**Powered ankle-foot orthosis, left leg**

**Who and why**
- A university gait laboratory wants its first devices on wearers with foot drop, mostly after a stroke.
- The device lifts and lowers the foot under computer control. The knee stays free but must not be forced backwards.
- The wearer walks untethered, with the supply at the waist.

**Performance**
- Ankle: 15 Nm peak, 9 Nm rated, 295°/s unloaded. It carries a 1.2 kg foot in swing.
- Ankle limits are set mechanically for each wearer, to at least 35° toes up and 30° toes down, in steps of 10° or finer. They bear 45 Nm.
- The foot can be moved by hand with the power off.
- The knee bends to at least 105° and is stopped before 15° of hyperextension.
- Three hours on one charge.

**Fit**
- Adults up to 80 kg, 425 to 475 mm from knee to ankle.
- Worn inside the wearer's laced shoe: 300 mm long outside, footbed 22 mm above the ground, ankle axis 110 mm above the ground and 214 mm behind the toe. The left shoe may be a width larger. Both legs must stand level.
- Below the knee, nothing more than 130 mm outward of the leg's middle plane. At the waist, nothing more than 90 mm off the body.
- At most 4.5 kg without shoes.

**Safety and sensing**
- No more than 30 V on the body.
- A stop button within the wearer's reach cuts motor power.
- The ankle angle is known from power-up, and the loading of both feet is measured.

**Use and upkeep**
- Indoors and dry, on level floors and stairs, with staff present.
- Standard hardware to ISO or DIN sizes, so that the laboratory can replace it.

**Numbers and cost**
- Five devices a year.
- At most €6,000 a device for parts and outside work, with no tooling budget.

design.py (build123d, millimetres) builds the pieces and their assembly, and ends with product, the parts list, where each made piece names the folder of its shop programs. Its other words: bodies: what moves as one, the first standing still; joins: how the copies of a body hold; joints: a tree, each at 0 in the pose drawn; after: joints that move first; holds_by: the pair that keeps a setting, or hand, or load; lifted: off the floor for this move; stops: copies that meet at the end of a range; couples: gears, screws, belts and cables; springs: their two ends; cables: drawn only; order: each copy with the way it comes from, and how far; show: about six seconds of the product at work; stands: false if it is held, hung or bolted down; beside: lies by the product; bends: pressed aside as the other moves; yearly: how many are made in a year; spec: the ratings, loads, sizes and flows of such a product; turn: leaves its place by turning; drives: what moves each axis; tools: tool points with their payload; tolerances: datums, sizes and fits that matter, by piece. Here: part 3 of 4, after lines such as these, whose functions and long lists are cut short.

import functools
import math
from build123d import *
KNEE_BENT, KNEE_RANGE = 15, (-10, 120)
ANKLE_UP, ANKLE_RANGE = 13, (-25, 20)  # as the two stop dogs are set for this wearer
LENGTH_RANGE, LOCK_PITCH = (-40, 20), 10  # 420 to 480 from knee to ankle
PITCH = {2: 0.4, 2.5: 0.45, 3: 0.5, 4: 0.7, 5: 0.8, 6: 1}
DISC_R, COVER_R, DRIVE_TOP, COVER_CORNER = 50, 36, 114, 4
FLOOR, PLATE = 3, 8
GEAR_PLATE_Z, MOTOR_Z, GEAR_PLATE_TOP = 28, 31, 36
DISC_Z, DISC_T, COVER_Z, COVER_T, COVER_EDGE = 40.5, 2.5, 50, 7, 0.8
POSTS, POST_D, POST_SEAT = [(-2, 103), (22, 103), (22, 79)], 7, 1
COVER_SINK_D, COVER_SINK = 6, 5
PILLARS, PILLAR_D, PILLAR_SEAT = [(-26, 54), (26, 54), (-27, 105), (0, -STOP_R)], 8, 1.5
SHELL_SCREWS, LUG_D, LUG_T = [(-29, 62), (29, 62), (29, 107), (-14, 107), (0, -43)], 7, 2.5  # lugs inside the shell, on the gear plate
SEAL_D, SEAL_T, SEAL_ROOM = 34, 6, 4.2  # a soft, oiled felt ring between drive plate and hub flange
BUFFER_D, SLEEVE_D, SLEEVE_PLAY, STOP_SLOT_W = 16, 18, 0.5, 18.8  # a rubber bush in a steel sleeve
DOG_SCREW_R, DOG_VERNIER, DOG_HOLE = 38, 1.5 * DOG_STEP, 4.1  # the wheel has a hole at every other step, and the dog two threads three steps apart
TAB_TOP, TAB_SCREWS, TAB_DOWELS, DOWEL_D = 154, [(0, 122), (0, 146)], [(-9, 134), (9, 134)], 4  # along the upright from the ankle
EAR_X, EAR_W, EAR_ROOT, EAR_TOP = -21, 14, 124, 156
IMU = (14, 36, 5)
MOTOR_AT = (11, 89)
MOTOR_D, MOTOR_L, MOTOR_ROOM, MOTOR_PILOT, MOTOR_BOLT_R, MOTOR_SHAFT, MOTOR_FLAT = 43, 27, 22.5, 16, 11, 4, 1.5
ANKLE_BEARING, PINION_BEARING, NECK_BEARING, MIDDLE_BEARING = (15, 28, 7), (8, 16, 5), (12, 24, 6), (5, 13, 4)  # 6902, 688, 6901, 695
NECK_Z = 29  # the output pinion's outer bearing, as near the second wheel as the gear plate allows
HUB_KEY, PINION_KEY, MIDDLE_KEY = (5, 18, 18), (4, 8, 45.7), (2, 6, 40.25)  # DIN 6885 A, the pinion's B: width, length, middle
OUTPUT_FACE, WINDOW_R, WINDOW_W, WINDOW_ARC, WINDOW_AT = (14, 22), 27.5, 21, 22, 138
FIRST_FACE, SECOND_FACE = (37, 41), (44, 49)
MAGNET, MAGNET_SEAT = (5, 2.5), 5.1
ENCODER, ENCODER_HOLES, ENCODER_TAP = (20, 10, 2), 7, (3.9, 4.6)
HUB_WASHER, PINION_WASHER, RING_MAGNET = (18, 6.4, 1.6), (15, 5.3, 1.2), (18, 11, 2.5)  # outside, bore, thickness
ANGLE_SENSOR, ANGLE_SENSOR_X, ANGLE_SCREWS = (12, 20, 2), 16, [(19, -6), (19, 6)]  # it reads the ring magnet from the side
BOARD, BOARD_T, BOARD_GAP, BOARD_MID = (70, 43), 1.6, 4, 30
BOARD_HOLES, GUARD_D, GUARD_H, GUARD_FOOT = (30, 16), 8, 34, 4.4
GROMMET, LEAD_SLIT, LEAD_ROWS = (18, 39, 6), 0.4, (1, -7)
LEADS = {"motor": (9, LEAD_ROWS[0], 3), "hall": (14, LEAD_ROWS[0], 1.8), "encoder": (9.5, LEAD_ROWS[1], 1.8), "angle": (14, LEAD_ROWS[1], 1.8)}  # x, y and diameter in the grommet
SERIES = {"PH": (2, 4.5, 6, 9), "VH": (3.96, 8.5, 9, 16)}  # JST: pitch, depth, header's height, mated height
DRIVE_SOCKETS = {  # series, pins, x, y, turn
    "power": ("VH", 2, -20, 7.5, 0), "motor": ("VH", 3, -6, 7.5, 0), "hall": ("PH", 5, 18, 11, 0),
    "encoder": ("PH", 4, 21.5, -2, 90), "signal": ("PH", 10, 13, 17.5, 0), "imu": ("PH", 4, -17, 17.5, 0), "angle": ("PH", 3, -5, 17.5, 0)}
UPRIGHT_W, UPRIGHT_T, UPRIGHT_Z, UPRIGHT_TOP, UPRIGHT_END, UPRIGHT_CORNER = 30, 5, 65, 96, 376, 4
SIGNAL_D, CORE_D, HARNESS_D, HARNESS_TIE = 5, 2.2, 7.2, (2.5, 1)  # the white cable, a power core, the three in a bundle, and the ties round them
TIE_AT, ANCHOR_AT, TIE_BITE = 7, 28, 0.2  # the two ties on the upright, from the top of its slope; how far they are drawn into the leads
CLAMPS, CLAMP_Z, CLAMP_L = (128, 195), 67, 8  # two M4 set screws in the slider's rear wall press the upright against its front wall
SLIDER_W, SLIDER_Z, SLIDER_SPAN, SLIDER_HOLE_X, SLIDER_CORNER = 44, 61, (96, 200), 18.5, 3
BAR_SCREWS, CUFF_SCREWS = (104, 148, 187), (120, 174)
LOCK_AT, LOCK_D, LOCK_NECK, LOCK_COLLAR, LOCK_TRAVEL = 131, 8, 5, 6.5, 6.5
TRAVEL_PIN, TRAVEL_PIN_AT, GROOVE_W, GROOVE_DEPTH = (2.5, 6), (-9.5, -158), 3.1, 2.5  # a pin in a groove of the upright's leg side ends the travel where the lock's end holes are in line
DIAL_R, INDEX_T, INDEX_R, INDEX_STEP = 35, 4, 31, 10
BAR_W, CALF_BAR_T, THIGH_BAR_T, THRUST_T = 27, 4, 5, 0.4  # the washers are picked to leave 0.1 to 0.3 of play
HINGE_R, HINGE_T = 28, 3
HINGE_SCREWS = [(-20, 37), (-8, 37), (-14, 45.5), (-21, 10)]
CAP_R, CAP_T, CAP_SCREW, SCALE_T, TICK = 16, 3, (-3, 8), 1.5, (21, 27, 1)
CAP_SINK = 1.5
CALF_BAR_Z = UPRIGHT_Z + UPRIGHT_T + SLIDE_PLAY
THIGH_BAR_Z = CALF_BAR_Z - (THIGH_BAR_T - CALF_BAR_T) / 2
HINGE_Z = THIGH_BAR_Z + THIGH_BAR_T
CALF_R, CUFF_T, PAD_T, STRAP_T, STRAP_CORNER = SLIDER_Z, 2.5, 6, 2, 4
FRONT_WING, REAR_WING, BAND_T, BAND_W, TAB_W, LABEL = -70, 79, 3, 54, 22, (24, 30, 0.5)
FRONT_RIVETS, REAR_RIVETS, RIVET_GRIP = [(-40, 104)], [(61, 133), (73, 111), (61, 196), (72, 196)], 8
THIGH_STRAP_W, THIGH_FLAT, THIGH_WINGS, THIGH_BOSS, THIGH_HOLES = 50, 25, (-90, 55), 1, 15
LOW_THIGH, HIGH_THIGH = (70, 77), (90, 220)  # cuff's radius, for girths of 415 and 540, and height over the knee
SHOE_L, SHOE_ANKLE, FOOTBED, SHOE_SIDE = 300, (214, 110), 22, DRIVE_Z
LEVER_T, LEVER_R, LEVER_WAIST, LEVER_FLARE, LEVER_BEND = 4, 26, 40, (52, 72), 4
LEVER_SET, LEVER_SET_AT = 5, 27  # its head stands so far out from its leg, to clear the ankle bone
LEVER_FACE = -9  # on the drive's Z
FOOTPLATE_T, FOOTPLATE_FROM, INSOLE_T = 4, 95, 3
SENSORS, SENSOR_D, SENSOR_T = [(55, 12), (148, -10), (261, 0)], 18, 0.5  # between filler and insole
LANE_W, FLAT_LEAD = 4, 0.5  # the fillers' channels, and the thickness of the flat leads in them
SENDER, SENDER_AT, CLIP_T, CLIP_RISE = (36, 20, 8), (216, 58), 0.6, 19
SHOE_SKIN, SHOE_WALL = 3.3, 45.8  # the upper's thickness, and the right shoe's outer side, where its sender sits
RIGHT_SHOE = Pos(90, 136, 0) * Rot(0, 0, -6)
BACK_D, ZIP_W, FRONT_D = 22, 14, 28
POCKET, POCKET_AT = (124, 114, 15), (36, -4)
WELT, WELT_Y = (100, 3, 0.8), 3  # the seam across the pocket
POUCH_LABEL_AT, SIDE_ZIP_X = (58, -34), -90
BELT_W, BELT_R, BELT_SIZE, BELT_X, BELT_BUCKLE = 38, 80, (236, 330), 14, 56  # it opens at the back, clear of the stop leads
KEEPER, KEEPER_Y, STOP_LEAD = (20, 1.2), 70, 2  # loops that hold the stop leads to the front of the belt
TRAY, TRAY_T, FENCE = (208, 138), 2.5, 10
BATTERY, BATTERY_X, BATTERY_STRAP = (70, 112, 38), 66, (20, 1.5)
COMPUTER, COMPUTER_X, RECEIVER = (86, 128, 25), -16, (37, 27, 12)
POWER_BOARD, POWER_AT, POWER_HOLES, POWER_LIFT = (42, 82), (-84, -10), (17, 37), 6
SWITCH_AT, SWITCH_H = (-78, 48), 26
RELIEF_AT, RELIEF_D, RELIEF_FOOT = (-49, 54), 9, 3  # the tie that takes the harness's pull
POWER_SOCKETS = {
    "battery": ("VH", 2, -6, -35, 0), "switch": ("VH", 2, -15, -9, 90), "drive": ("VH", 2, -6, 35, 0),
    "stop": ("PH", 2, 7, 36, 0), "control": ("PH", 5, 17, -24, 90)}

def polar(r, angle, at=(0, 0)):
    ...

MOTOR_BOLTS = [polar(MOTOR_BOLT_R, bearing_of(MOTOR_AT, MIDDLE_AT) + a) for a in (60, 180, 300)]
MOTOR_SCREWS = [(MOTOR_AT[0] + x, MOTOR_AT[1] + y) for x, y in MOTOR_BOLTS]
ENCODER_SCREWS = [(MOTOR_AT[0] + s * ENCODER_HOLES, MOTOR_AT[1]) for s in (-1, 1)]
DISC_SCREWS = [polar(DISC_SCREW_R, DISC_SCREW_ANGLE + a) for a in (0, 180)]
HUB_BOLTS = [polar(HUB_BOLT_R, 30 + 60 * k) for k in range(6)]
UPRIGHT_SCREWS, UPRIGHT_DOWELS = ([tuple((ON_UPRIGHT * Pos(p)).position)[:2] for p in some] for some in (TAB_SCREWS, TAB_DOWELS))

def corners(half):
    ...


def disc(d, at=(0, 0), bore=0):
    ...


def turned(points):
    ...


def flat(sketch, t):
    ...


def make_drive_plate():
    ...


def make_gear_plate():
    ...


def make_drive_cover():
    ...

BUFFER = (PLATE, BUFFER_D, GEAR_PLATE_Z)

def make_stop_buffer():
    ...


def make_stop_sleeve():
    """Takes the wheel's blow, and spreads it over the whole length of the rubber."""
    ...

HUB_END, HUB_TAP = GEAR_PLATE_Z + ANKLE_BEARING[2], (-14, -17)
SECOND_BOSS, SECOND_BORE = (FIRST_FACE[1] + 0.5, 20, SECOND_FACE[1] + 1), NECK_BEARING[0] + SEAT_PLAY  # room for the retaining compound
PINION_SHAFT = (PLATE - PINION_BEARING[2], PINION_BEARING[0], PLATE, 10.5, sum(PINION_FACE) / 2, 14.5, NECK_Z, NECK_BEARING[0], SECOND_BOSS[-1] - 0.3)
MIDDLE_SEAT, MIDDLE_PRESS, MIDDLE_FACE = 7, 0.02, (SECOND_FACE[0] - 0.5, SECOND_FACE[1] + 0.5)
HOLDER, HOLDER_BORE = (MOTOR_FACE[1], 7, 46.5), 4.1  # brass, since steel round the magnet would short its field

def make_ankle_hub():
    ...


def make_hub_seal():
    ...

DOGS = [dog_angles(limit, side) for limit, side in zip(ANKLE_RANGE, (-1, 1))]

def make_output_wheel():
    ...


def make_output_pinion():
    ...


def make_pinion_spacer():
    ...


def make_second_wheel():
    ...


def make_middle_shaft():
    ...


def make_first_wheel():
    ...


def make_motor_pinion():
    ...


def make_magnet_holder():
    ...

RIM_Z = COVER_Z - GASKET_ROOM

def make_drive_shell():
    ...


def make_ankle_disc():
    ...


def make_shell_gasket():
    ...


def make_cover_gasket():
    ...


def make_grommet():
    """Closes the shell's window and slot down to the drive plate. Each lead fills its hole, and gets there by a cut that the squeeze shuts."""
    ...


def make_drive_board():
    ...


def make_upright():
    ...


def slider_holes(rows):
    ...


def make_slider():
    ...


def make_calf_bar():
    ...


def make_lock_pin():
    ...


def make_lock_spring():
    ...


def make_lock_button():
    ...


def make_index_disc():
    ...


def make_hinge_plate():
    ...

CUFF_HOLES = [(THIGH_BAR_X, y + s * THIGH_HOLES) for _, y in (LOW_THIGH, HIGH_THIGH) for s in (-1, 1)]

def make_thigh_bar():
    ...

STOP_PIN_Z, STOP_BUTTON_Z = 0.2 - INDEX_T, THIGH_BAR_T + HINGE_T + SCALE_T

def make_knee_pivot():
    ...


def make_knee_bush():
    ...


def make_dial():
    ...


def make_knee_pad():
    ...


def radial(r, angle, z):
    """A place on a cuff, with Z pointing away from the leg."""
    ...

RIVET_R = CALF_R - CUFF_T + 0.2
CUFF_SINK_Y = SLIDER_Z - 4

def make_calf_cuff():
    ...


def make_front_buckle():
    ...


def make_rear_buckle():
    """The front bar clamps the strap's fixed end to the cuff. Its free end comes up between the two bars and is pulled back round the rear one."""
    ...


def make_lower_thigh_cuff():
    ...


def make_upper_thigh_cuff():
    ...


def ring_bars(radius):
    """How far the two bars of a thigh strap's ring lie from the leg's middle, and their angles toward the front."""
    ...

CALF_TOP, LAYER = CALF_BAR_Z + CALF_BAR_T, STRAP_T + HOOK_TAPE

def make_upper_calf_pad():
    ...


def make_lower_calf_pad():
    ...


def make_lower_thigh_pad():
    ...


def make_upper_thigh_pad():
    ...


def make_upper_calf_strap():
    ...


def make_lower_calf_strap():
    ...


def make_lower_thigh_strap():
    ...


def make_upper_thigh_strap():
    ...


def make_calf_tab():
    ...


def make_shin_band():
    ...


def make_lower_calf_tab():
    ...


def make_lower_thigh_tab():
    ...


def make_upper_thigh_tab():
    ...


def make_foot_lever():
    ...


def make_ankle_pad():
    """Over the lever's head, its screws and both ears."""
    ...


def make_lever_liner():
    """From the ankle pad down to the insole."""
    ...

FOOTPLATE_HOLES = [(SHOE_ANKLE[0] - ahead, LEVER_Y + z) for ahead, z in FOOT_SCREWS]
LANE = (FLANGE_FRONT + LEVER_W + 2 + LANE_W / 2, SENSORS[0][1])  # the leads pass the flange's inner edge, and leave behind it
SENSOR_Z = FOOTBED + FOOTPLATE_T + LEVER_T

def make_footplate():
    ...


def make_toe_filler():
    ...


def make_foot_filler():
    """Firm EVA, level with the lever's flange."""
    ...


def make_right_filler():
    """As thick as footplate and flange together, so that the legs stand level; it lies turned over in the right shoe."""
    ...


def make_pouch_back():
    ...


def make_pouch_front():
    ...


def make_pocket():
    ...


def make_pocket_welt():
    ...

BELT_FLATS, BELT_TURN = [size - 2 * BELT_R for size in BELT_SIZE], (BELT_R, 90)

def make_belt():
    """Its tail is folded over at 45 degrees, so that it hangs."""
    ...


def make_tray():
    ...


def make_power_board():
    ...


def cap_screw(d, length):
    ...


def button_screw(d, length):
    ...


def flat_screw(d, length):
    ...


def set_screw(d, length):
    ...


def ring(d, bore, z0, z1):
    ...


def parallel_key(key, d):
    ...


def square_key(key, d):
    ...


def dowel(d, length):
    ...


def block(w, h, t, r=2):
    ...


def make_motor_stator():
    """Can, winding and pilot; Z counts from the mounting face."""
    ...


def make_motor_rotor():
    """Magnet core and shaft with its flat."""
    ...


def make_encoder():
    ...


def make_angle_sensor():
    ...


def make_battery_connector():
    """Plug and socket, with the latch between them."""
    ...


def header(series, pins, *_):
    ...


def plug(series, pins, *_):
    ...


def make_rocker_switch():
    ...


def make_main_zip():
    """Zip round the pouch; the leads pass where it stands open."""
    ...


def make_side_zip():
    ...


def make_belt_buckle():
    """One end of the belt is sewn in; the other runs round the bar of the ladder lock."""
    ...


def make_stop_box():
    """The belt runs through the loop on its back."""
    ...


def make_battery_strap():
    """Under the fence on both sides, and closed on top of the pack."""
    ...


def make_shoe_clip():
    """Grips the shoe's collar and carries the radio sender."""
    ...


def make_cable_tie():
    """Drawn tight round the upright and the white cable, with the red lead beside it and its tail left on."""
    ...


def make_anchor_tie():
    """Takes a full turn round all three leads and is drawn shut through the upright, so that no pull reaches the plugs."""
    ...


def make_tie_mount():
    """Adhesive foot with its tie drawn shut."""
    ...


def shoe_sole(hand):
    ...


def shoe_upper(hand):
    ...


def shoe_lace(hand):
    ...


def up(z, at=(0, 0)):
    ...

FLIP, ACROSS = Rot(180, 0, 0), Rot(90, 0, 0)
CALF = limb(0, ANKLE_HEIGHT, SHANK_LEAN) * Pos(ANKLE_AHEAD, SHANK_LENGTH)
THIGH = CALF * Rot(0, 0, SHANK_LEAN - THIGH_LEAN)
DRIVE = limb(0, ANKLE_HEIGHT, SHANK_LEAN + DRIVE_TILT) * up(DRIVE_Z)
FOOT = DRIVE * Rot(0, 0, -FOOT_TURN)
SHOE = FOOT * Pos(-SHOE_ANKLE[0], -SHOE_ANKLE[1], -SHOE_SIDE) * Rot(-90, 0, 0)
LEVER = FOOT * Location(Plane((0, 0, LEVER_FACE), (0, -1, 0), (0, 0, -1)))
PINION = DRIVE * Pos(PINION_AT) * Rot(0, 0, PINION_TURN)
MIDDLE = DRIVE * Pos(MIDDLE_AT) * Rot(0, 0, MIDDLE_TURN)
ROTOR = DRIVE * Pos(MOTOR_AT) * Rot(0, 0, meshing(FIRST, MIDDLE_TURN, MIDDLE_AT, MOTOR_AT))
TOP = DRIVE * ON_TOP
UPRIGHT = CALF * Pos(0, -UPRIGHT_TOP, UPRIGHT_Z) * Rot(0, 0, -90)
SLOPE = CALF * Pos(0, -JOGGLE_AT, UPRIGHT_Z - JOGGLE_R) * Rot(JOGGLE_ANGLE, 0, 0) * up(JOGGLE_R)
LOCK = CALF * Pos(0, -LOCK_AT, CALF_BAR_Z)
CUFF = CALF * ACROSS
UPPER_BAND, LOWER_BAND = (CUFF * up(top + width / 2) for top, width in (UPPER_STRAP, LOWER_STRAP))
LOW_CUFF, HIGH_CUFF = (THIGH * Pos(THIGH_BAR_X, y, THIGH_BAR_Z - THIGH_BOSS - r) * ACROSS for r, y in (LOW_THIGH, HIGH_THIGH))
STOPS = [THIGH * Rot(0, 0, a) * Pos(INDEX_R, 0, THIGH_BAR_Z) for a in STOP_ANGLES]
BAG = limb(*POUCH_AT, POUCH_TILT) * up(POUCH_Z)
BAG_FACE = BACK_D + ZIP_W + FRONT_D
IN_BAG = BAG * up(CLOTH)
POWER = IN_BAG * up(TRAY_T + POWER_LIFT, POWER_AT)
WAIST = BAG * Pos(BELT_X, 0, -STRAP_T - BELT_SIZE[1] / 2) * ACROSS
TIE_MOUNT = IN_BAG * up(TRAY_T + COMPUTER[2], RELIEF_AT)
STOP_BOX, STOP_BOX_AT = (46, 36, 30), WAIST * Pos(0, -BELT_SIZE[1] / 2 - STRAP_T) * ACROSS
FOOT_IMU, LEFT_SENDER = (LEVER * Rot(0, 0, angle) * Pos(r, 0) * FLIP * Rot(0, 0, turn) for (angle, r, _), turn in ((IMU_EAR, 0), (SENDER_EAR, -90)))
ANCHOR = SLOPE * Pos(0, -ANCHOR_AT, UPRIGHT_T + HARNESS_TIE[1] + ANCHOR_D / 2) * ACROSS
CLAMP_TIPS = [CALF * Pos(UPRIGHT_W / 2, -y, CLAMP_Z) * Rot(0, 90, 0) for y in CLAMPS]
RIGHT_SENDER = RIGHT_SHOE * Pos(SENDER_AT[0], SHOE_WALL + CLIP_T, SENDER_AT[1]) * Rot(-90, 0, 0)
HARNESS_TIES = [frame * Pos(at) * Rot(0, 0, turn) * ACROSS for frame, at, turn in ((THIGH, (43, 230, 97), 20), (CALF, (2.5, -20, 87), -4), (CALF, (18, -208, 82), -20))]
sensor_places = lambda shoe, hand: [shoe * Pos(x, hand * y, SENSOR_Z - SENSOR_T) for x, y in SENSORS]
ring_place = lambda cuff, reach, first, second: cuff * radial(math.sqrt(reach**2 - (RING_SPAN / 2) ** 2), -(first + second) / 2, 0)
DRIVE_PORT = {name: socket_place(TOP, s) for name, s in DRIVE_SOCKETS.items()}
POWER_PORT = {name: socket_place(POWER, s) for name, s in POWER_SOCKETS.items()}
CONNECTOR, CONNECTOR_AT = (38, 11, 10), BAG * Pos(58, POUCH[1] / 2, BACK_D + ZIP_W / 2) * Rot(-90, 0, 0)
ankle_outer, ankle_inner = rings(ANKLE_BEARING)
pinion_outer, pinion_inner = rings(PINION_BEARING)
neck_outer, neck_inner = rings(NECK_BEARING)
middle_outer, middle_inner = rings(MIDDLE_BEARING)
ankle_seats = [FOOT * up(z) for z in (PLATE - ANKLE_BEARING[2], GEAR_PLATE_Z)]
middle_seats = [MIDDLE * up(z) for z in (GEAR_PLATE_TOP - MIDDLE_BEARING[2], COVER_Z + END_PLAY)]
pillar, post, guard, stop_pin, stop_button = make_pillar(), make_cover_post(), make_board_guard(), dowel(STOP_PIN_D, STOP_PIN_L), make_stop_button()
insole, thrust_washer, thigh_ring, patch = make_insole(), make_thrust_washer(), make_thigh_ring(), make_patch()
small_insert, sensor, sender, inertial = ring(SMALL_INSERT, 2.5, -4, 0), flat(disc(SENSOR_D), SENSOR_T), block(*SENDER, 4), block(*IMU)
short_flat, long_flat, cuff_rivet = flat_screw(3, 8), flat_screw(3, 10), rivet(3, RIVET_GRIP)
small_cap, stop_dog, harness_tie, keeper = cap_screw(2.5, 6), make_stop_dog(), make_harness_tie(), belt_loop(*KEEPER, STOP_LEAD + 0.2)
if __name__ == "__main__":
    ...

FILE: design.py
    ph4, vh2 = DRIVE_SOCKETS["imu"], DRIVE_SOCKETS["power"]
    ph4_ports = [DRIVE_PORT["encoder"], DRIVE_PORT["imu"]]
    vh2_ports = [DRIVE_PORT["power"], POWER_PORT["battery"], POWER_PORT["switch"], POWER_PORT["drive"]]
    assembly = Compound(children=[
        DRIVE * make_drive_plate(),  # Drive plate-1
        DRIVE * make_gear_plate(),  # Gear plate-1
        DRIVE * make_drive_cover(),  # Drive cover-1
        *[DRIVE * Pos(at) * pillar for at in PILLARS],  # Pillar
        *[DRIVE * up(GEAR_PLATE_TOP, at) * cap_screw(4, 35) for at in PILLARS],  # Pillar screw
        DRIVE * up(BUFFER[0], PILLARS[-1]) * make_stop_buffer(),  # Stop buffer-1
        DRIVE * up(BUFFER[0] + SLEEVE_PLAY, PILLARS[-1]) * make_stop_sleeve(),  # Stop sleeve-1
        *[DRIVE * Pos(at) * post for at in POSTS],  # Cover post
        *[DRIVE * up(COVER_Z + COVER_T - COVER_SINK, at) * cap_screw(3, 20) for at in POSTS],  # Cover screw
        *[seat * ankle_outer for seat in ankle_seats],  # Ankle bearing outer
        *[seat * ankle_inner for seat in ankle_seats],  # Ankle bearing inner
        PINION * up(PINION_SHAFT[0]) * pinion_outer,  # Pinion bearing outer-1
        PINION * up(PINION_SHAFT[0]) * pinion_inner,  # Pinion bearing inner-1
        PINION * up(NECK_Z) * neck_outer,  # Neck bearing outer-1
        PINION * up(NECK_Z) * neck_inner,  # Neck bearing inner-1
        *[seat * middle_outer for seat in middle_seats],  # Middle bearing outer
        *[seat * middle_inner for seat in middle_seats],  # Middle bearing inner
        FOOT * make_ankle_hub(),  # Ankle hub-1
        FOOT * parallel_key(HUB_KEY, ANKLE_BEARING[0]),  # Hub key-1
        FOOT * make_output_wheel(),  # Output wheel-1
        *[FOOT * Rot(0, 0, middle) * stop_dog for middle, _ in DOGS],  # Stop dog
        *[FOOT * up(OUTPUT_FACE[1], polar(DOG_SCREW_R, angle)) * cap_screw(4, 12) for _, angle in DOGS],  # Dog screw
        DRIVE * up(-SEAL_T) * make_hub_seal(),  # Hub seal-1
        FOOT * up(HUB_END) * ring(*HUB_WASHER[:2], 0, HUB_WASHER[2]),  # Hub washer-1
        FOOT * up(HUB_END + HUB_WASHER[2]) * button_screw(6, 12),  # Hub screw-1
        FOOT * up(HUB_END + HUB_WASHER[2]) * ring(*RING_MAGNET[:2], 0, RING_MAGNET[2]),  # Ring magnet-1
        DRIVE * up(GEAR_PLATE_TOP) * make_angle_sensor(),  # Angle sensor-1
        *[DRIVE * up(GEAR_PLATE_TOP + ANGLE_SENSOR[2], at) * cap_screw(2, 5) for at in ANGLE_SCREWS],  # Angle sensor screw
        PINION * make_output_pinion(),  # Output pinion-1
        PINION * make_pinion_spacer(),  # Pinion spacer-1
        PINION * square_key(PINION_KEY, NECK_BEARING[0]),  # Pinion key-1
        PINION * make_second_wheel(),  # Second wheel-1
        PINION * up(SECOND_BOSS[-1]) * ring(*PINION_WASHER[:2], 0, PINION_WASHER[2]),  # Pinion washer-1
        PINION * up(SECOND_BOSS[-1] + PINION_WASHER[2]) * button_screw(5, 10),  # Pinion screw-1
        MIDDLE * make_middle_shaft(),  # Middle shaft-1
        MIDDLE * parallel_key(MIDDLE_KEY, MIDDLE_SEAT),  # Middle key-1
        MIDDLE * make_first_wheel(),  # First wheel-1
        DRIVE * up(MOTOR_Z, MOTOR_AT) * make_motor_stator(),  # Motor stator-1
        ROTOR * up(MOTOR_Z) * make_motor_rotor(),  # Motor rotor-1
        *[DRIVE * up(GEAR_PLATE_TOP, at) * short_flat for at in MOTOR_SCREWS],  # Motor screw
        ROTOR * make_motor_pinion(),  # Motor pinion-1
        ROTOR * make_magnet_holder(),  # Magnet holder-1
        ROTOR * up(HOLDER[-1] - MAGNET[1]) * flat(disc(MAGNET[0]), MAGNET[1]),  # Encoder magnet-1
        DRIVE * up(COVER_Z, MOTOR_AT) * make_encoder(),  # Encoder-1
        *[DRIVE * up(COVER_Z - ENCODER[2], at) * FLIP * cap_screw(2, 5) for at in ENCODER_SCREWS],  # Encoder screw
        DRIVE * make_drive_shell(),  # Drive shell-1
        *[DRIVE * up(GEAR_PLATE_TOP + LUG_T, at) * button_screw(3, 8) for at in SHELL_SCREWS],  # Shell screw
        DRIVE * up(FLOOR) * make_shell_gasket(),  # Shell gasket-1
        DRIVE * up(RIM_Z) * make_cover_gasket(),  # Cover gasket-1
        TOP * up(-(BOARD_GAP + GROMMET[2]) / 2) * make_grommet(),  # Grommet-1
        DRIVE * make_ankle_disc(),  # Ankle disc-1
        *[DRIVE * up(DISC_Z, at) * small_insert for at in DISC_SCREWS],  # Disc insert
        *[DRIVE * up(DISC_Z + DISC_T, at) * small_cap for at in DISC_SCREWS],  # Disc screw
        *[TOP * Pos(at) * small_insert for at in corners(BOARD_HOLES)],  # Board insert
        TOP * make_drive_board(),  # Drive board-1
        *[TOP * Pos(s * BOARD_HOLES[0], 0, BOARD_T) * guard for s in (-1, 1)],  # Board guard
        *[TOP * up(BOARD_T + GUARD_FOOT, at) * cap_screw(2.5, 10) for at in corners(BOARD_HOLES)],  # Guard screw
        DRIVE_PORT["motor"] * header(*DRIVE_SOCKETS["motor"]),  # Motor header-1
        DRIVE_PORT["motor"] * plug(*DRIVE_SOCKETS["motor"]),  # Motor plug-1
        DRIVE_PORT["hall"] * header(*DRIVE_SOCKETS["hall"]),  # Hall header-1
        DRIVE_PORT["hall"] * plug(*DRIVE_SOCKETS["hall"]),  # Hall plug-1
        DRIVE_PORT["signal"] * header(*DRIVE_SOCKETS["signal"]),  # Signal header-1
        DRIVE_PORT["signal"] * plug(*DRIVE_SOCKETS["signal"]),  # Signal plug-1
        DRIVE_PORT["angle"] * header(*DRIVE_SOCKETS["angle"]),  # Angle header-1
        DRIVE_PORT["angle"] * plug(*DRIVE_SOCKETS["angle"]),  # Angle plug-1
        *[port * header(*ph4) for port in ph4_ports],  # Small header
        *[port * plug(*ph4) for port in ph4_ports],  # Small plug
        *[port * header(*vh2) for port in vh2_ports],  # Power header
        *[port * plug(*vh2) for port in vh2_ports],  # Power plug
        POWER_PORT["stop"] * header(*POWER_SOCKETS["stop"]),  # Stop header-1
        POWER_PORT["stop"] * plug(*POWER_SOCKETS["stop"]),  # Stop plug-1
        POWER_PORT["control"] * header(*POWER_SOCKETS["control"]),  # Control header-1
        POWER_PORT["control"] * plug(*POWER_SOCKETS["control"]),  # Control plug-1
        DRIVE * Pos(EAR_X, EAR_ROOT + IMU[1] / 2 + 1, FLOOR) * inertial,  # Inertial unit-1
        FOOT_IMU * inertial,  # Inertial unit-2
        UPRIGHT * make_upright(),  # Upright-1
        *[DRIVE * up(-UPRIGHT_T, at) * FLIP * flat_screw(5, 12) for at in UPRIGHT_SCREWS],  # Upright screw
        *[DRIVE * up(0.5 - UPRIGHT_T, at) * dowel(DOWEL_D, 12) for at in UPRIGHT_DOWELS],  # Upright dowel
        SLOPE * Pos(0, -TIE_AT) * ACROSS * make_cable_tie(),  # Cable tie-1
        ANCHOR * make_anchor_tie(),  # Anchor tie-1
        *[place * harness_tie for place in HARNESS_TIES],  # Harness tie
        CALF * make_slider(),  # Slider-1
        *[tip * up(CLAMP_L) * set_screw(4, CLAMP_L) for tip in CLAMP_TIPS],  # Clamp screw

        CALF * up(SLIDER_Z, TRAVEL_PIN_AT) * dowel(*TRAVEL_PIN),  # Travel pin-1
        CALF * up(CALF_BAR_Z) * make_calf_bar(),  # Calf bar-1
        *[CALF * up(CALF_TOP, at) * long_flat for at in slider_holes(BAR_SCREWS)],  # Slider screw
        LOCK * make_lock_pin(),  # Lock pin-1
        LOCK * up(CALF_BAR_T) * make_lock_spring(),  # Lock spring-1
        LOCK * up(CALF_BAR_T + LOCK_TRAVEL) * make_lock_button(),  # Lock button-1
        CUFF * make_calf_cuff(),  # Calf cuff-1
        *[CALF * up(CUFF_SINK_Y, at) * FLIP * long_flat for at in slider_holes(CUFF_SCREWS)],  # Calf cuff screw
        CUFF * make_front_buckle(),  # Front buckle-1
        CUFF * make_rear_buckle(),  # Rear buckle-1
        *[CUFF * radial(RIVET_R + RIVET_GRIP, *at) * cuff_rivet for at in FRONT_RIVETS + REAR_RIVETS],  # Rivet
        UPPER_BAND * make_upper_calf_pad(),  # Upper calf pad-1
        LOWER_BAND * make_lower_calf_pad(),  # Lower calf pad-1
        UPPER_BAND * make_upper_calf_strap(),  # Upper calf strap-1
        UPPER_BAND * make_calf_tab(),  # Calf tab-1
        LOWER_BAND * make_lower_calf_strap(),  # Lower calf strap-1
        LOWER_BAND * make_shin_band(),  # Shin band-1
        LOWER_BAND * make_lower_calf_tab(),  # Lower calf tab-1
        LOWER_BAND * Pos(2, CALF_TOP + STRAP_T + BAND_T, 3) * Rot(-90, 0, 0) * patch,  # Strap patch-1
        CALF * up(CALF_BAR_Z) * make_knee_bush(),  # Knee bush-1
        THIGH * up(THIGH_BAR_Z - INDEX_T) * make_index_disc(),  # Index disc-1
        THIGH * up(THIGH_BAR_Z) * make_thigh_bar(),  # Thigh bar-1
        THIGH * up(HINGE_Z) * make_hinge_plate(),  # Hinge plate-1
        THIGH * up(THIGH_BAR_Z) * make_knee_pivot(),  # Knee pivot-1
        *[THIGH * up(z) * thrust_washer for z in (THIGH_BAR_Z, HINGE_Z - THRUST_T)],  # Thrust washer
        *[THIGH * up(HINGE_Z + HINGE_T, at) * button_screw(4, 12) for at in HINGE_SCREWS],  # Hinge screw
        THIGH * up(HINGE_Z + HINGE_T) * make_dial(),  # Dial-1
        THIGH * up(HINGE_Z + HINGE_T + CAP_T) * button_screw(4, 10),  # Pivot screw-1
        THIGH * up(HINGE_Z + HINGE_T + CAP_T - CAP_SINK, CAP_SCREW) * cap_screw(2.5, 4),  # Dial screw-1
        *[place * up(STOP_PIN_Z) * stop_pin for place in STOPS],  # Stop pin
        *[place * up(STOP_BUTTON_Z) * stop_button for place in STOPS],  # Stop button
        THIGH * up(THIGH_BAR_Z - INDEX_T) * FLIP * make_knee_pad(),  # Knee pad-1
        LOW_CUFF * make_lower_thigh_cuff(),  # Lower thigh cuff-1
        HIGH_CUFF * make_upper_thigh_cuff(),  # Upper thigh cuff-1
        *[THIGH * up(THIGH_BAR_Z - THIGH_BOSS - CUFF_T + 0.2, at) * FLIP * short_flat for at in CUFF_HOLES],  # Thigh cuff screw
        LOW_CUFF * make_lower_thigh_pad(),  # Lower thigh pad-1
        HIGH_CUFF * make_upper_thigh_pad(),  # Upper thigh pad-1
        LOW_CUFF * make_lower_thigh_strap(),  # Lower thigh strap-1
        HIGH_CUFF * make_upper_thigh_strap(),  # Upper thigh strap-1
        LOW_CUFF * make_lower_thigh_tab(),  # Lower thigh tab-1
        HIGH_CUFF * make_upper_thigh_tab(),  # Upper thigh tab-1
        *[ring_place(cuff, *ring_bars(r)) * thigh_ring for cuff, (r, _) in ((LOW_CUFF, LOW_THIGH), (HIGH_CUFF, HIGH_THIGH))],  # Thigh ring
        LEVER * make_foot_lever(),  # Foot lever-1
        *[FOOT * up(LEVER_FACE - LEVER_T, at) * FLIP * flat_screw(4, 8) for at in HUB_BOLTS],  # Lever screw
        LEVER * up(LEVER_T) * make_ankle_pad(),  # Ankle pad-1
        LEVER * make_lever_liner(),  # Lever liner-1
        SHOE * up(FOOTBED) * make_footplate(),  # Footplate-1
        *[SHOE * up(FOOTBED, at) * FLIP * short_flat for at in FOOTPLATE_HOLES],  # Footplate screw
        SHOE * up(FOOTBED) * make_toe_filler(),  # Toe filler-1
        SHOE * up(FOOTBED + FOOTPLATE_T) * make_foot_filler(),  # Foot filler-1
        RIGHT_SHOE * up(SENSOR_Z) * FLIP * make_right_filler(),  # Right filler-1
        SHOE * up(SENSOR_Z) * insole,  # Insole-1
        RIGHT_SHOE * up(SENSOR_Z + INSOLE_T) * FLIP * insole,  # Insole-2
        *[place * sensor for place in sensor_places(SHOE, 1) + sensor_places(RIGHT_SHOE, -1)],  # Force sensor
        RIGHT_SENDER * up(-CLIP_T) * make_shoe_clip(),  # Shoe clip-1
        *[place * sender for place in (LEFT_SENDER, RIGHT_SENDER)],  # Radio sender
        SHOE * shoe_sole(1),  # Left sole-1
        SHOE * shoe_upper(1),  # Left upper-1
        SHOE * shoe_lace(1),  # Left lace-1
        RIGHT_SHOE * shoe_sole(-1),  # Right sole-1
        RIGHT_SHOE * shoe_upper(-1),  # Right upper-1
        RIGHT_SHOE * shoe_lace(-1),  # Right lace-1
        BAG * up(BACK_D) * FLIP * make_pouch_back(),  # Pouch back-1
        BAG * up(BACK_D) * make_main_zip(),  # Main zip-1
        BAG * up(BACK_D + ZIP_W) * make_pouch_front(),  # Pouch front-1
        BAG * up(BAG_FACE, POCKET_AT) * make_pocket(),  # Pocket-1
        BAG * Pos(POCKET_AT[0], WELT_Y, BAG_FACE + POCKET[2]) * make_pocket_welt(),  # Pocket welt-1
        BAG * up(BAG_FACE + POCKET[2], POUCH_LABEL_AT) * patch,  # Pouch patch-1
        BAG * Pos(SIDE_ZIP_X, -4, BAG_FACE) * make_side_zip(),  # Side zip-1
        WAIST * make_belt(),  # Belt-1
        WAIST * Pos((BELT_SIZE[0] + STRAP_T) / 2, 0) * make_belt_buckle(),  # Belt buckle-1
        *[WAIST * Pos(-BELT_SIZE[0] / 2 - STRAP_T, s * KEEPER_Y) * Rot(0, 0, -90) * ACROSS * keeper for s in (-1, 1)],  # Belt keeper
        STOP_BOX_AT * make_stop_box(),  # Stop box-1
        STOP_BOX_AT * up(STOP_BOX[2]) * turned([(0, 0), (8, 0), (8, 7), (14, 8), (14, 13), (10, 16), (0, 17)]),  # Stop mushroom-1
        IN_BAG * make_tray(),  # Tray-1
        IN_BAG * Pos(BATTERY_X, 0, TRAY_T) * block(*BATTERY, 6),  # Battery-1
        IN_BAG * Pos(BATTERY_X, 0) * make_battery_strap(),  # Battery strap-1
        IN_BAG * Pos(COMPUTER_X, 0, TRAY_T) * block(*COMPUTER, 6),  # Controller-1
        IN_BAG * Pos(COMPUTER_X + 20, -30, TRAY_T + COMPUTER[2]) * block(*RECEIVER, 4),  # Radio receiver-1
        TIE_MOUNT * make_tie_mount(),  # Tie mount-1
        IN_BAG * up(SWITCH_H, SWITCH_AT) * make_rocker_switch(),  # Main switch-1
        *[POWER * Pos(at) * small_insert for at in corners(POWER_HOLES)],  # Tray insert
        POWER * make_power_board(),  # Power board-1
        *[POWER * up(BOARD_T, at) * small_cap for at in corners(POWER_HOLES)],  # Power board screw
        CONNECTOR_AT * up(0.8) * make_battery_connector(),  # Battery connector-1
    ])


def point(frame, *at):
    return [round(v, 3) for v in (frame * Pos(*at)).position]


def way(frame, *toward):
    return [round(v, 5) for v in ((frame * Pos(*toward)).position - frame.position).normalized()]


def run(body, frame, *spots):
    """Points of a cable on one body: x, y, z and, where it matters, its direction."""
    return [[body, point(frame, *s[:3]), *([way(frame, *s[3:])] if s[3:] else [])] for s in spots]


def pin(body, port, socket, number, sense):
    """Where a lead enters (-1) or leaves (1) a plug; number 0 is the plug's middle."""
    pitch, _, _, mated = SERIES[socket[0]]
    return run(body, port, ((number - (socket[1] + 1) / 2) * pitch if number else 0, 0, mated, 0, 0, sense))


def at_drive(name, number=0, sense=-1):
    return pin("shank", DRIVE_PORT[name], DRIVE_SOCKETS[name], number, sense)


def at_power(name, number=0, sense=1):
    return pin("thigh", POWER_PORT[name], POWER_SOCKETS[name], number, sense)


def tied(x, z):
    """A lead's place in the tie inside the pouch."""
    return run("thigh", TIE_MOUNT, (x, 0, RELIEF_FOOT + RELIEF_D / 2 + z, 0, 1, 0))


def bundled(k, x, y=0):
    """A lead's place in one of the ties down the leg."""
    return run("calf" if k else "thigh", HARNESS_TIES[k], *[(x, y, s * HARNESS_TIE[0] / 2, 0, 0, 1) for s in (-1, 1)])


def under_tie(x, d):
    """A lead's place under the tie round the upright."""
    return run("shank", SLOPE, (x, -TIE_AT, UPRIGHT_T + d / 2, 0, -1, 0))


def anchored(x, y):
    """A lead's place in the anchor tie."""
    return run("shank", ANCHOR, *[(x, y, s * HARNESS_TIE[0] / 2, 0, 0, 1) for s in (-1, 1)])


def through_grommet(name, start):
    """A lead's way out of the case, from start under the board."""
    return run("shank", TOP, *[(*LEADS[name][:2], z, 0, 0, 1) for z in (start, BOARD_T)])


def cable(d, colour, *parts):
    return {"d": d, "finish": f"{colour} plastic", "through": [spot for part in parts for spot in part]}


def power_lead(colour, number, side, above, below):
    """One core of the motor supply, from the power board down the leg, with its spare length looped above or below the anchor tie."""
    return cable(
        CORE_D, colour, at_power("drive", number),
        run("thigh", BAG, (-80 + side, 27, 42), (-60 + side, 38, 38)), tied(0.6 * side - 2.4, -1.4 - 0.7 * side),
        run("thigh", BAG, (-53 + side, 68, 32), (-58 + side, 80, 31), (-72 + side, 88, 42), (-88 + side, 76, 62), (-93 + side, 45, 72),
            (-78 + side, -10, 72), (-74 + side, -75, 68), (-76 + side, -130, 45), (-52 + side, -175, 22)),
        run("thigh", THIGH, (30 + side, 268, 100)), bundled(0, 2.3, side),
        run("thigh", THIGH, (60, 176, 93 + side), (50, 136, 86 + side), (26, 120, 77 + side), (8, 102, 71 + side, 0, -1, 0), (8, 54, 71 + side, 0, -1, 0),
            (4.5 + side, 32, 79), (3.5 + side, 10, 84.5)),
        bundled(1, 2.3, side), run("calf", CALF, (4.5 + side, -60, 82), (5 + side, -90, 82), (9 + side, -104, 81), (17 + side, -134, 82), (23 + side, -172, 83)), bundled(2, 2.3, side),
        above, anchored(side, -2.3), run("shank", CALF, *below), at_drive("power", number))


def stop_lead(colour, number, side):
    """One core of the stop circuit: out of the pouch, round its front end and along the closed front of the belt."""
    x, y = (size / 2 + STRAP_T + STOP_LEAD / 2 + 0.1 for size in BELT_SIZE)
    bend = lambda angle, more: polar(x - BELT_FLATS[0] / 2 + more, angle, (-BELT_FLATS[0] / 2, -BELT_FLATS[1] / 2))
    return cable(
        STOP_LEAD, colour, at_power("stop", number),
        run("thigh", BAG, (-70 + side, 27, 34), (-53 + side, 36, 34)), tied(0.6 * side + 2.4, 0.7 * side - 1.4),
        run("thigh", BAG, (-45 + side, 68, 30), (-45 + side, 84, 28), (-62, 95 + side, 28), (-96, 83 + side, 30), (-115, 62, 33 + side), (-121 + side, 30, 35), (-122 + side, -20, 36),
            (-116 + side, -66, 30), (-100 + side, -84, 14), (-88 + side, -66, -10)),
        run("thigh", WAIST, (-114, 128, 28 + side), *[(-x, s * KEEPER_Y + end * KEEPER[0] / 2, side, 0, -1, 0) for s in (1, -1) for end in (1, -1)], (*bend(205, 2), side), (*bend(235, 4), side)),
        run("thigh", STOP_BOX_AT, (-STOP_BOX[0] / 2, side, 8, 1, 0, 0)))


def sensor_leads(body, shoe, hand, onward):
    """From each force sensor along the filler's channels and up the shoe's outer wall; onward gives the rest of each lead's way."""
    (toe, _), (arch, arch_y), (heel, heel_y) = SENSORS
    (x, y), rim, top, z = LANE, SENSOR_D / 2, SENSOR_Z - SENSOR_T / 2, SENSOR_Z - LEVER_T / 2
    corner = lambda off: [(x - 2.5, y + off, z, 1, 0, 0), (x + off, y - 2.5, z, 0, -1, 0)]
    starts = [[(toe + rim, y + 1, top, 1, 0, 0), (toe + rim + 8, y + 1, z, 1, 0, 0), *corner(1)],
              [(arch, arch_y + rim, top, 0, 1, 0), (arch, y - 2.5, z, 0, 1, 0), (arch + 2.5, y, z, 1, 0, 0), *corner(0)],
              [(heel - rim, heel_y, top, -1, 0, 0), (x + 1, heel_y - 3, z + 1, 0, -1, 0)]]
    rise = lambda off, lift: [(x + off, -32, z + lift, 0, -1, 0), (x + off, -38 - LEVER_SET * (hand > 0), z + 8, 0, 0, 1)]
    ways = [start + rise(off, lift) for start, off, lift in zip(starts, (1, 0, 1), (0, 0, 1))]
    return [cable(FLAT_LEAD, "black", run(body, shoe, *[[hand * v if i % 3 == 1 else v for i, v in enumerate(spot)] for spot in spots]), onward(k - 1)) for k, spots in enumerate(ways)]


def to_left_sender(k):
    return run("foot", SHOE, (LANE[0] + 2 + 2 * k, -45, 60), (LANE[0] + 4 + 2 * k, -48, 82)) + run("foot", LEFT_SENDER, (SENDER[0] / 2, 3 * k, 2, -1, 0, 0))


def to_right_sender(k):
    """Over the collar."""
    x, y = SENDER_AT[0] + 12 + 2 * k, SHOE_WALL
    return run("thigh", RIGHT_SHOE, (x, y - 6, 76, 0, 0, 1), (x, y - 1, 82, 0, 1, 0), (x, y + 4, 76, 0, 0, -1), (x, y + 4, SENDER_AT[1] + SENDER[1] / 2, 0, 0, -1))


def some(name, last, first=1):
    return [f"{name}-{k}" for k in range(first, last + 1)]


def one(*names):
    return [f"{name}-1" for name in names]


def put(copies, side=None, travel=40, **more):
    copies = [copies] if isinstance(copies, str) else copies
    return {"put": copies, **({"from": side, "travel": travel} if side else {}), **more}


def pair(name, k):
    return [f"{name} bearing outer-{k}", f"{name} bearing inner-{k}"]


def thread(male, d, at, z0, z1):
    return {"male": male, "d": d, "pitch": PITCH[d], "from": [*at, z0], "to": [*at, z1]}


def made(material, finish, **more):
    return {"material": material, "finish": finish, **more}


def bought(name, finish, grams=None, **more):
    return {"bought": name, "finish": finish, **({"grams": grams} if grams else {}), **more}


OUT, IN = [0, -1, 0], [0, 1, 0]
DRIVE_UP = way(DRIVE, 0, 1, 0)
STRONG, PLAIN, BENDING = "aluminium 7075-T6", "aluminium 6061-T6", "aluminium 5052-H32"
GEAR_STEEL, STAINLESS = "case-hardening steel 16MnCr5", "stainless steel 303"
GREY_METAL, BLACK_METAL, BLUE_METAL, BLACK, YELLOW = "#6e6864 anodised", "#1c1c1e anodised", "#14264e anodised", "#18181a plastic", "#d9cc3c plastic"
BLACK_CLOTH, BAG_CLOTH, FOAM = "#141414 fabric", "#454448 fabric", "#262628 foam"

MADE = {
    "Drive plate": made(STRONG, GREY_METAL), "Gear plate": made(STRONG, "aluminium"), "Drive cover": made(PLAIN, GREY_METAL),
    "Pillar": made("alloy steel 42CrMo4", "blackened steel"), "Cover post": made(STAINLESS, "stainless steel"), "Stop buffer": made("rubber NBR", "black rubber"),
    "Stop sleeve": made("stainless steel 304", "stainless steel"),
    "Ankle hub": made("alloy steel 42CrMo4", "blackened steel"), "Magnet holder": made("brass C360", "brass"),
    **{name: made(GEAR_STEEL, "steel") for name in ("Output wheel", "Output pinion", "Second wheel", "Middle shaft", "First wheel", "Motor pinion")},
    "Drive shell": made("PA12", "#dcdce0 plastic"), "Ankle disc": made("PA12", "#9c9dab plastic"), "Board guard": made("PA12", "white plastic"),
    "Drive board": made("FR4", "#1f6b45 plastic"), "Power board": made("FR4", "#1f6b45 plastic"),
    "Upright": made(BENDING, GREY_METAL), "Slider": made(PLAIN, BLACK_METAL), "Calf bar": made(STRONG, BLACK_METAL),
    "Lock pin": made(STAINLESS, "stainless steel"), "Lock spring": made("stainless steel 304", "stainless steel"), "Lock button": made("PA12", YELLOW),
    "Knee bush": made("phosphor bronze", "bronze"), "Thrust washer": made("phosphor bronze", "bronze"), "Knee pivot": made(STAINLESS, "stainless steel"),
    "Index disc": made(STRONG, BLACK_METAL), "Thigh bar": made(PLAIN, BLUE_METAL), "Hinge plate": made(STRONG, BLUE_METAL),
    "Dial": made("PA12", BLACK), "Stop button": made("PA12", YELLOW),
    **{name: made("PA12", BLACK) for name in ("Calf cuff", "Front buckle", "Rear buckle", "Lower thigh cuff", "Upper thigh cuff")},
    **{name: made("foam", FOAM) for name in ("Knee pad", "Upper calf pad", "Lower calf pad", "Lower thigh pad", "Upper thigh pad", "Ankle pad", "Toe filler", "Foot filler", "Right filler", "Insole", "Lever liner", "Grommet")},
    **{name: made("fabric", BLACK_CLOTH) for name in ("Upper calf strap", "Lower calf strap", "Lower thigh strap", "Upper thigh strap", "Lower calf tab", "Lower thigh tab", "Upper thigh tab", "Belt")},
    "Calf tab": made("fabric", "#55545a fabric"), "Shin band": made("fabric", "#262c38 fabric"),
    "Strap patch": made("fabric", "#e6e4ea fabric", folder="patch"), "Pouch patch": made("fabric", "#d8cbbd fabric", folder="patch"),
    **{name: made("fabric", BAG_CLOTH) for name in ("Pouch back", "Pouch front", "Pocket", "Pocket welt")},
    "Foot lever": made("stainless steel 304", "stainless steel"), "Footplate": made(STRONG, "aluminium"), "Tray": made("PETG", BLACK),
    "Stop dog": made("alloy steel 42CrMo4", "blackened steel"), "Pinion spacer": made(STAINLESS, "stainless steel"),
    "Hub seal": made("felt", "#77746c fabric"), "Shell gasket": made("foam", FOAM), "Cover gasket": made("foam", FOAM)}

MOTOR = "flat brushless DC motor with inner rotor 43 x 27, 24 V 60 W, 100 mNm, with Hall sensors"
STOP = "latching emergency stop button in its box with a belt loop, 24 V 3 A, normally closed"
BRIGHT, DARK, WHITE = "stainless steel", "blackened steel", "#eeeae0 plastic"
BOUGHT = {
    **{f"{name} bearing {part}": {"bought": f"BEARING {size}"} for name, size in (("Ankle", 6902), ("Pinion", 688), ("Neck", 6901), ("Middle", 695)) for part in ("outer", "inner")},
    "Pillar screw": bought("ISO4762 M4x35", DARK), "Cover screw": bought("ISO4762 M3x20", DARK), "Encoder screw": bought("ISO4762 M2x5", DARK), "Guard screw": bought("ISO4762 M2.5x10", DARK),
    "Dog screw": bought("ISO4762 M4x12", DARK), "Angle sensor screw": bought("ISO4762 M2x5", BRIGHT), "Shell screw": bought("ISO7380 M3x8", DARK), "Clamp screw": bought("ISO4026 M4x8", DARK),
    "Hub screw": bought("ISO7380 M6x12", BRIGHT), "Pinion screw": bought("ISO7380 M5x10", DARK), "Disc screw": bought("ISO4762 M2.5x6", DARK), "Power board screw": bought("ISO4762 M2.5x6", BRIGHT),
    "Hinge screw": bought("ISO7380 M4x12", BRIGHT), "Pivot screw": bought("ISO7380 M4x10", BRIGHT), "Dial screw": bought("ISO4762 M2.5x4", BRIGHT),
    "Motor screw": bought("ISO10642 M3x8", DARK), "Thigh cuff screw": bought("ISO10642 M3x8", DARK), "Slider screw": bought("ISO10642 M3x10", DARK), "Calf cuff screw": bought("ISO10642 M3x10", DARK),
    "Upright screw": bought("ISO10642 M5x12", BRIGHT), "Lever screw": bought("ISO10642 M4x8", BRIGHT), "Footplate screw": bought("ISO10642 M3x8", BRIGHT),
    "Stop pin": bought("hardened dowel pin ISO 8734 4 x 18, 58 HRC", "steel", material="bearing steel 100Cr6"), "Tie mount": bought("adhesive tie mount 15 x 15 with its cable tie", BLACK, 1.5, material="PA6"),
    "Upright dowel": {"bought": "ISO2338 4x12"}, "Travel pin": {"bought": "ISO2338 2.5x6"}, "Rivet": bought("RIVET 3x8", "aluminium"), "Encoder magnet": {"bought": "MAGNET 5x2.5"},  # magnetised across its diameter
    **{name: {"bought": "INSERT M2.5x4"} for name in ("Disc insert", "Board insert", "Tray insert")},
    "Hub washer": bought("large washer DIN 9021 M6, A2", BRIGHT, material="stainless steel 304"), "Pinion washer": bought("large washer DIN 9021 M5", "steel", material="steel"),
    **{name: bought(f"parallel key DIN 6885 {form} {k[0]} x {k[0]} x {k[1]}", "steel", material="steel C45") for name, form, k in (("Hub key", "A", HUB_KEY), ("Pinion key", "B", PINION_KEY), ("Middle key", "A", MIDDLE_KEY))},
    "Motor stator": bought(MOTOR, "aluminium", 125, threads=[thread(False, 3, at, 0, -4) for at in MOTOR_BOLTS]),
    "Motor rotor": bought(MOTOR, "steel", 33),
    "Encoder": bought("magnetic incremental encoder module, 5 V, 1024 counts", "#1f6b45 plastic", 2),
    "Angle sensor": bought("absolute magnetic angle sensor module, side-shaft, 3.3 V 12 mA, PWM output", "#1f6b45 plastic", 1.5),
    "Ring magnet": bought("NdFeB ring magnet 18 x 11 x 2.5, magnetised across its diameter", "steel", 3),
    **{f"{name} {part}": bought(f"JST {series} {part}, {pins} pins, {'10 A' if series == 'VH' else '2 A'}", "#b9a67c plastic" if part == "header" and name != "Signal" else WHITE, material="PA6")
       for name, series, pins in (("Motor", "VH", 3), ("Power", "VH", 2), ("Hall", "PH", 5), ("Signal", "PH", 10), ("Angle", "PH", 3), ("Small", "PH", 4), ("Stop", "PH", 2), ("Control", "PH", 5)) for part in ("header", "plug")},
    "Inertial unit": bought("nine-axis inertial unit, 5 V 0.1 W", "#d0d0d6 plastic", 6), "Force sensor": bought("force-sensitive resistor, 18 mm, with a flat lead", "#2c5a3a plastic", 0.3),
    "Radio sender": bought("four-channel radio sender with its own cell", BLACK, 10), "Shoe clip": bought("spring steel clip, 12 wide", DARK, material="spring steel", flexible=True), "Radio receiver": bought("USB radio receiver 5 V 0.5 W", BLACK, 15),
    "Battery": bought("lithium-ion battery pack 6S2P, 22.2 V 5.2 Ah 15 A, with protection board and thermistor", "#2450a0 plastic", 620),
    "Controller": bought("real-time controller with FPGA, 12 V 6 W", "#d8d8dc plastic", 195), "Main switch": {"bought": "SWITCH rocker"},
    "Battery connector": bought("two-pole wire-to-wire connector, mated, 15 A", "white plastic", 6),
    "Stop box": bought(STOP, "yellow plastic", 40), "Stop mushroom": bought(STOP, "red plastic", 8),
    "Main zip": bought("nylon zip, 720 long", "#38373b fabric", 14, material="fabric"), "Side zip": bought("nylon zip, 100 long", "#2a2a2c fabric", 4, material="fabric"),
    "Belt buckle": bought("side-release buckle with a ladder lock, for 38 webbing", BLACK, 18, material="acetal (POM)"), "Belt keeper": bought("elastic keeper for 38 webbing", BLACK_CLOTH, 1, material="fabric"),
    "Thigh ring": bought("welded rectangular ring for 50 webbing, wire 4", DARK, material="steel"), "Battery strap": bought("hook-and-loop strap 20 x 400", BLACK_CLOTH, 5, material="fabric"),
    "Cable tie": bought("cable tie 3.6 x 150", BLACK, 1, material="PA6", flexible=True), **{name: bought("cable tie 2.5 x 100", BLACK, 0.2, material="PA6", flexible=True) for name in ("Harness tie", "Anchor tie")},
    **{f"{hand} {part}": bought(f"wearer's {hand.lower()} laced shoe", finish, grams, material=material, prop=True)
       for hand in ("Left", "Right") for part, finish, grams, material in (("sole", "#b08f62 rubber", 190, "rubber"), ("upper", "#4b5466 fabric", 105, "fabric"), ("lace", "#33222a fabric", 5, "fabric"))}}

HEADERS = [one("Motor header", "Hall header", "Signal header", "Angle header", "Power header") + some("Small header", 2), one("Stop header", "Control header") + some("Power header", 4, 2)]
PLUGS = [[name.replace("header", "plug") for name in board] for board in HEADERS]
LEFT_SHOE, RIGHT_SHOE_PARTS = (one(f"{hand} sole", f"{hand} upper", f"{hand} lace") for hand in ("Left", "Right"))
STRIDE = [(0, -22, 0.15), (12, -11, 0.15), (30, 2, 0.2), (50, 2, 0.15), (65, -34, 0.25), (50, 2, 0.25), (30, 2, 0.1), (10, -12, 0.15), (-12, -4, 0.15), (0, 0, 0.1)]
STAIR = [(12, -11, 0.3), (30, 2, 0.3), (75, 4, 0.7), (80, -35, 0.5), (50, 2, 0.4), (30, 2, 0.2), (10, -12, 0.2), (0, 0, 0.2)]  # a step of a stair takes the ankle to within 3 degrees of both stops
MOTOR_EDGE = MOTOR_AT[1] + MOTOR_D / 2 - DRIVE_TOP - BOARD_GAP  # where the motor's leads start, under the board
CLAMP_JOINTS = ("upper clamp", "lower clamp")
RIVETS = [way(CUFF * radial(0, *at), 0, 0, 1) for at in FRONT_RIVETS + REAR_RIVETS]

product = {
    "name": "Actuated ankle-foot orthosis",
    "yearly": 5,
    "pieces": {**{name: {"folder": name.lower().replace(" ", "_"), **piece} for name, piece in MADE.items()}, **BOUGHT},
    "bodies": {
        "thigh": one("Thigh bar"),
        "calf": one("Calf bar", "Slider", "Travel pin", "Knee bush", "Lock spring", "Calf cuff", "Front buckle", "Rear buckle", "Upper calf strap", "Calf tab", "Lower calf strap", "Shin band", "Lower calf tab", "Strap patch")
        + some("Slider screw", 6) + some("Calf cuff screw", 4) + some("Rivet", len(RIVETS)) + one("Upper calf pad", "Lower calf pad") + some("Harness tie", 3, 2),
        "lock": one("Lock pin", "Lock button"), **{name: [f"Clamp screw-{k}"] for k, name in enumerate(CLAMP_JOINTS, 1)},
        "shank": one("Upright", "Drive plate", "Gear plate", "Drive cover", "Stop buffer", "Stop sleeve", "Motor stator", "Encoder", "Drive shell", "Grommet", "Ankle disc", "Drive board", "Inertial unit", "Cable tie", "Anchor tie",
                     "Pinion bearing outer", "Neck bearing outer", "Angle sensor", "Hub seal", "Shell gasket", "Cover gasket") + HEADERS[0] + PLUGS[0]
        + [copy for name, n in (("Pillar", 4), ("Pillar screw", 4), ("Cover post", 3), ("Cover screw", 3), ("Ankle bearing outer", 2), ("Angle sensor screw", 2), ("Middle bearing outer", 2), ("Motor screw", 3),
                                ("Encoder screw", 2), ("Shell screw", 5), ("Disc insert", 2), ("Disc screw", 2), ("Board insert", 4), ("Board guard", 2), ("Guard screw", 4), ("Upright screw", 2), ("Upright dowel", 2)) for copy in some(name, n)],
        "foot": one("Ankle hub", "Hub key", "Output wheel", "Hub washer", "Hub screw", "Ring magnet", "Foot lever", "Ankle pad", "Lever liner", "Footplate", "Toe filler", "Foot filler", "Insole", "Radio sender") + LEFT_SHOE
        + some("Ankle bearing inner", 2) + some("Stop dog", 2) + some("Dog screw", 2) + some("Lever screw", 6) + some("Footplate screw", 6) + some("Force sensor", 3) + ["Inertial unit-2"],
        "pinion": one("Output pinion", "Pinion key", "Second wheel", "Pinion washer", "Pinion screw", "Pinion spacer", "Pinion bearing inner", "Neck bearing inner"),
        "middle": one("Middle shaft", "Middle key", "First wheel") + some("Middle bearing inner", 2),
        "rotor": one("Motor rotor", "Motor pinion", "Magnet holder", "Encoder magnet")},
    # Every screw that runs in metal goes in with medium threadlocker; the gears are greased.
    "joins": [
        ["Ankle bearing outer-1", "Drive plate-1", "press"], ["Pinion bearing outer-1", "Drive plate-1", "press"], ["Middle bearing outer-1", "Gear plate-1", "press"], ["Middle bearing outer-2", "Drive cover-1", "press"],
        ["First wheel-1", "Middle shaft-1", "press"], ["Knee bush-1", "Calf bar-1", "press"], ["Travel pin-1", "Slider-1", "press"], *[[copy, "Drive plate-1", "press"] for copy in some("Upright dowel", 2)],
        # Retaining compound; epoxy in the buttons.
        *[[a, b, "glue"] for a, b in (("Ankle bearing outer-2", "Gear plate-1"), ("Neck bearing outer-1", "Gear plate-1"), ("Second wheel-1", "Output pinion-1"), ("Motor pinion-1", "Motor rotor-1"), ("Magnet holder-1", "Motor rotor-1"),
                                      ("Encoder magnet-1", "Magnet holder-1"), ("Ring magnet-1", "Hub washer-1"), ("Lock button-1", "Lock pin-1"), ("Stop button-1", "Stop pin-1"), ("Stop button-2", "Stop pin-2"))],
        ["Stop button-1", "Hinge plate-1", "snap"], ["Stop button-2", "Hinge plate-1", "snap"], ["Main switch-1", "Tray-1", "snap"], ["Right filler-1", "Right sole-1", "rests"],
        ["Cable tie-1", "Upright-1", "tie"], ["Anchor tie-1", "Upright-1", "tie"], ["Battery strap-1", "Tray-1", "tie"], ["Battery strap-1", "Battery-1", "tie"],
        *[[copy, board, "solder"] for board, headers in zip(("Drive board-1", "Power board-1"), HEADERS) for copy in headers],
        # The inserts are knurled and melted in
        *[[copy, "Drive shell-1", "press"] for copy in some("Disc insert", 2) + some("Board insert", 4)], *[[copy, "Tray-1", "press"] for copy in some("Tray insert", 4)],
        # The plugs go in and out by hand, the small ones against a friction lock, the large ones with a latch
        *[[a, b, "press"] for a, b in zip(PLUGS[0] + PLUGS[1], HEADERS[0] + HEADERS[1])],
        # Adhesive tape.
        *[[a, b, "glue"] for a, b in (("Shell gasket-1", "Drive plate-1"), ("Cover gasket-1", "Drive shell-1"), ("Hub seal-1", "Drive plate-1"), ("Grommet-1", "Drive shell-1"),
                                      ("Inertial unit-1", "Drive plate-1"), ("Inertial unit-2", "Foot lever-1"), ("Lever liner-1", "Foot lever-1"),
                                      ("Radio sender-1", "Foot lever-1"), ("Radio sender-2", "Shoe clip-1"), ("Toe filler-1", "Foot filler-1"), ("Insole-1", "Foot filler-1"), ("Insole-2", "Right filler-1"), ("Tie mount-1", "Controller-1"))],
        *[[f"Force sensor-{k + 1}", f"Insole-{k // 3 + 1}", "glue"] for k in range(6)],
        # These sit on adhesive hook-and-loop tape and peel off, for washing, for charging and to bare the screws under them
        *[[a, b, "glue"] for a, b in (("Knee pad-1", "Index disc-1"), ("Upper calf pad-1", "Calf cuff-1"), ("Lower calf pad-1", "Calf cuff-1"), ("Lower thigh pad-1", "Lower thigh cuff-1"), ("Upper thigh pad-1", "Upper thigh cuff-1"),
                                      ("Ankle pad-1", "Foot lever-1"), ("Foot filler-1", "Footplate-1"), ("Tray-1", "Pouch back-1"), ("Controller-1", "Tray-1"),
                                      ("Radio receiver-1", "Controller-1"), ("Stop box-1", "Belt-1"), ("Upper calf strap-1", "Calf cuff-1"), ("Lower calf strap-1", "Calf cuff-1"),
                                      ("Lower thigh strap-1", "Lower thigh cuff-1"), ("Upper thigh strap-1", "Upper thigh cuff-1"))],
        # Each tab is hook tape, sewn under its strap's free end; it is pressed onto the strap's loop face, and peels off to open it.
        ["Calf tab-1", "Upper calf strap-1", "sew"], *[[f"{name} tab-1", f"{name} strap-1", "sew"] for name in ("Lower calf", "Lower thigh", "Upper thigh")],
        *[[a, b, "sew"] for a, b in (("Shin band-1", "Lower calf strap-1"), ("Strap patch-1", "Shin band-1"), ("Main zip-1", "Pouch back-1"), ("Pouch front-1", "Main zip-1"), ("Pocket-1", "Pouch front-1"),
                                     ("Pouch patch-1", "Pocket-1"), ("Pocket welt-1", "Pocket-1"), ("Side zip-1", "Pouch front-1"), ("Pouch back-1", "Belt-1"), ("Belt buckle-1", "Belt-1"),
                                     ("Belt keeper-1", "Belt-1"), ("Belt keeper-2", "Belt-1"))],
        ["Shoe clip-1", "Right upper-1", "snap"],  # it grips the collar by its spring and has no barb
        ["Battery connector-1", "Main zip-1", "rests"]],  # its own leads hold it there

    "joints": [
        # The knee is free
        {"name": "knee", "type": "hinge", "on": "thigh", "moves": "calf", "at": point(CALF, 0, 0, CALF_BAR_Z), "axis": OUT, "range": [a - KNEE_BENT for a in KNEE_RANGE], "holds_by": "load", "lifted": True},
        {"name": "lock", "type": "slide", "on": "calf", "moves": "lock", "at": point(LOCK, 0, 0, 0), "axis": IN, "range": [0, LOCK_TRAVEL]},
        # The lock pin finds the length. The two flat-ended set screws, at 0.8 Nm, then press the upright against the slider's front wall with 1000 N each, so that it neither rocks nor slides.
        *[{"name": name, "type": "screw", "on": "calf", "moves": name, "at": point(tip, 0, 0, 0), "axis": way(tip, 0, 0, 1), "pitch": PITCH[4], "range": [0, 360]} for name, tip in zip(CLAMP_JOINTS, CLAMP_TIPS)],
        {"name": "length", "type": "slide", "on": "calf", "moves": "shank", "at": point(LOCK, 0, 0, -UPRIGHT_T / 2), "axis": way(CALF, 0, -1, 0), "range": list(LENGTH_RANGE),
         "after": {**dict.fromkeys(CLAMP_JOINTS, 180), "lock": LOCK_TRAVEL}, "holds_by": ["Lock pin-1", "Upright-1"], "lifted": True},
        {"name": "ankle", "type": "hinge", "on": "shank", "moves": "foot", "at": point(DRIVE, 0, 0, OUTPUT_FACE[0]), "axis": IN, "range": [a - ANKLE_UP for a in ANKLE_RANGE]},
        *[{"name": name, "type": "hinge", "on": "shank", "moves": name, "at": point(frame, 0, 0, z), "axis": IN} for name, frame, z in (("pinion", PINION, OUTPUT_FACE[0]), ("middle", MIDDLE, FIRST_FACE[0]), ("rotor", ROTOR, MOTOR_Z))]],
    "stops": [{"joint": "knee", "at": a - KNEE_BENT, "between": ["Calf bar-1", f"Stop pin-{k}"]} for k, a in enumerate(KNEE_RANGE, 1)]
    + [{"joint": "ankle", "at": a - ANKLE_UP, "between": [f"Stop dog-{k}", "Stop sleeve-1"]} for k, a in enumerate(ANKLE_RANGE, 1)]
    + [{"joint": "length", "at": end, "between": ["Upright-1", "Travel pin-1"]} for end in LENGTH_RANGE]
    + [{"joint": "lock", "at": 0, "between": ["Lock pin-1", "Calf bar-1"]}, {"joint": "lock", "at": LOCK_TRAVEL, "between": ["Lock button-1", "Calf bar-1"]}],
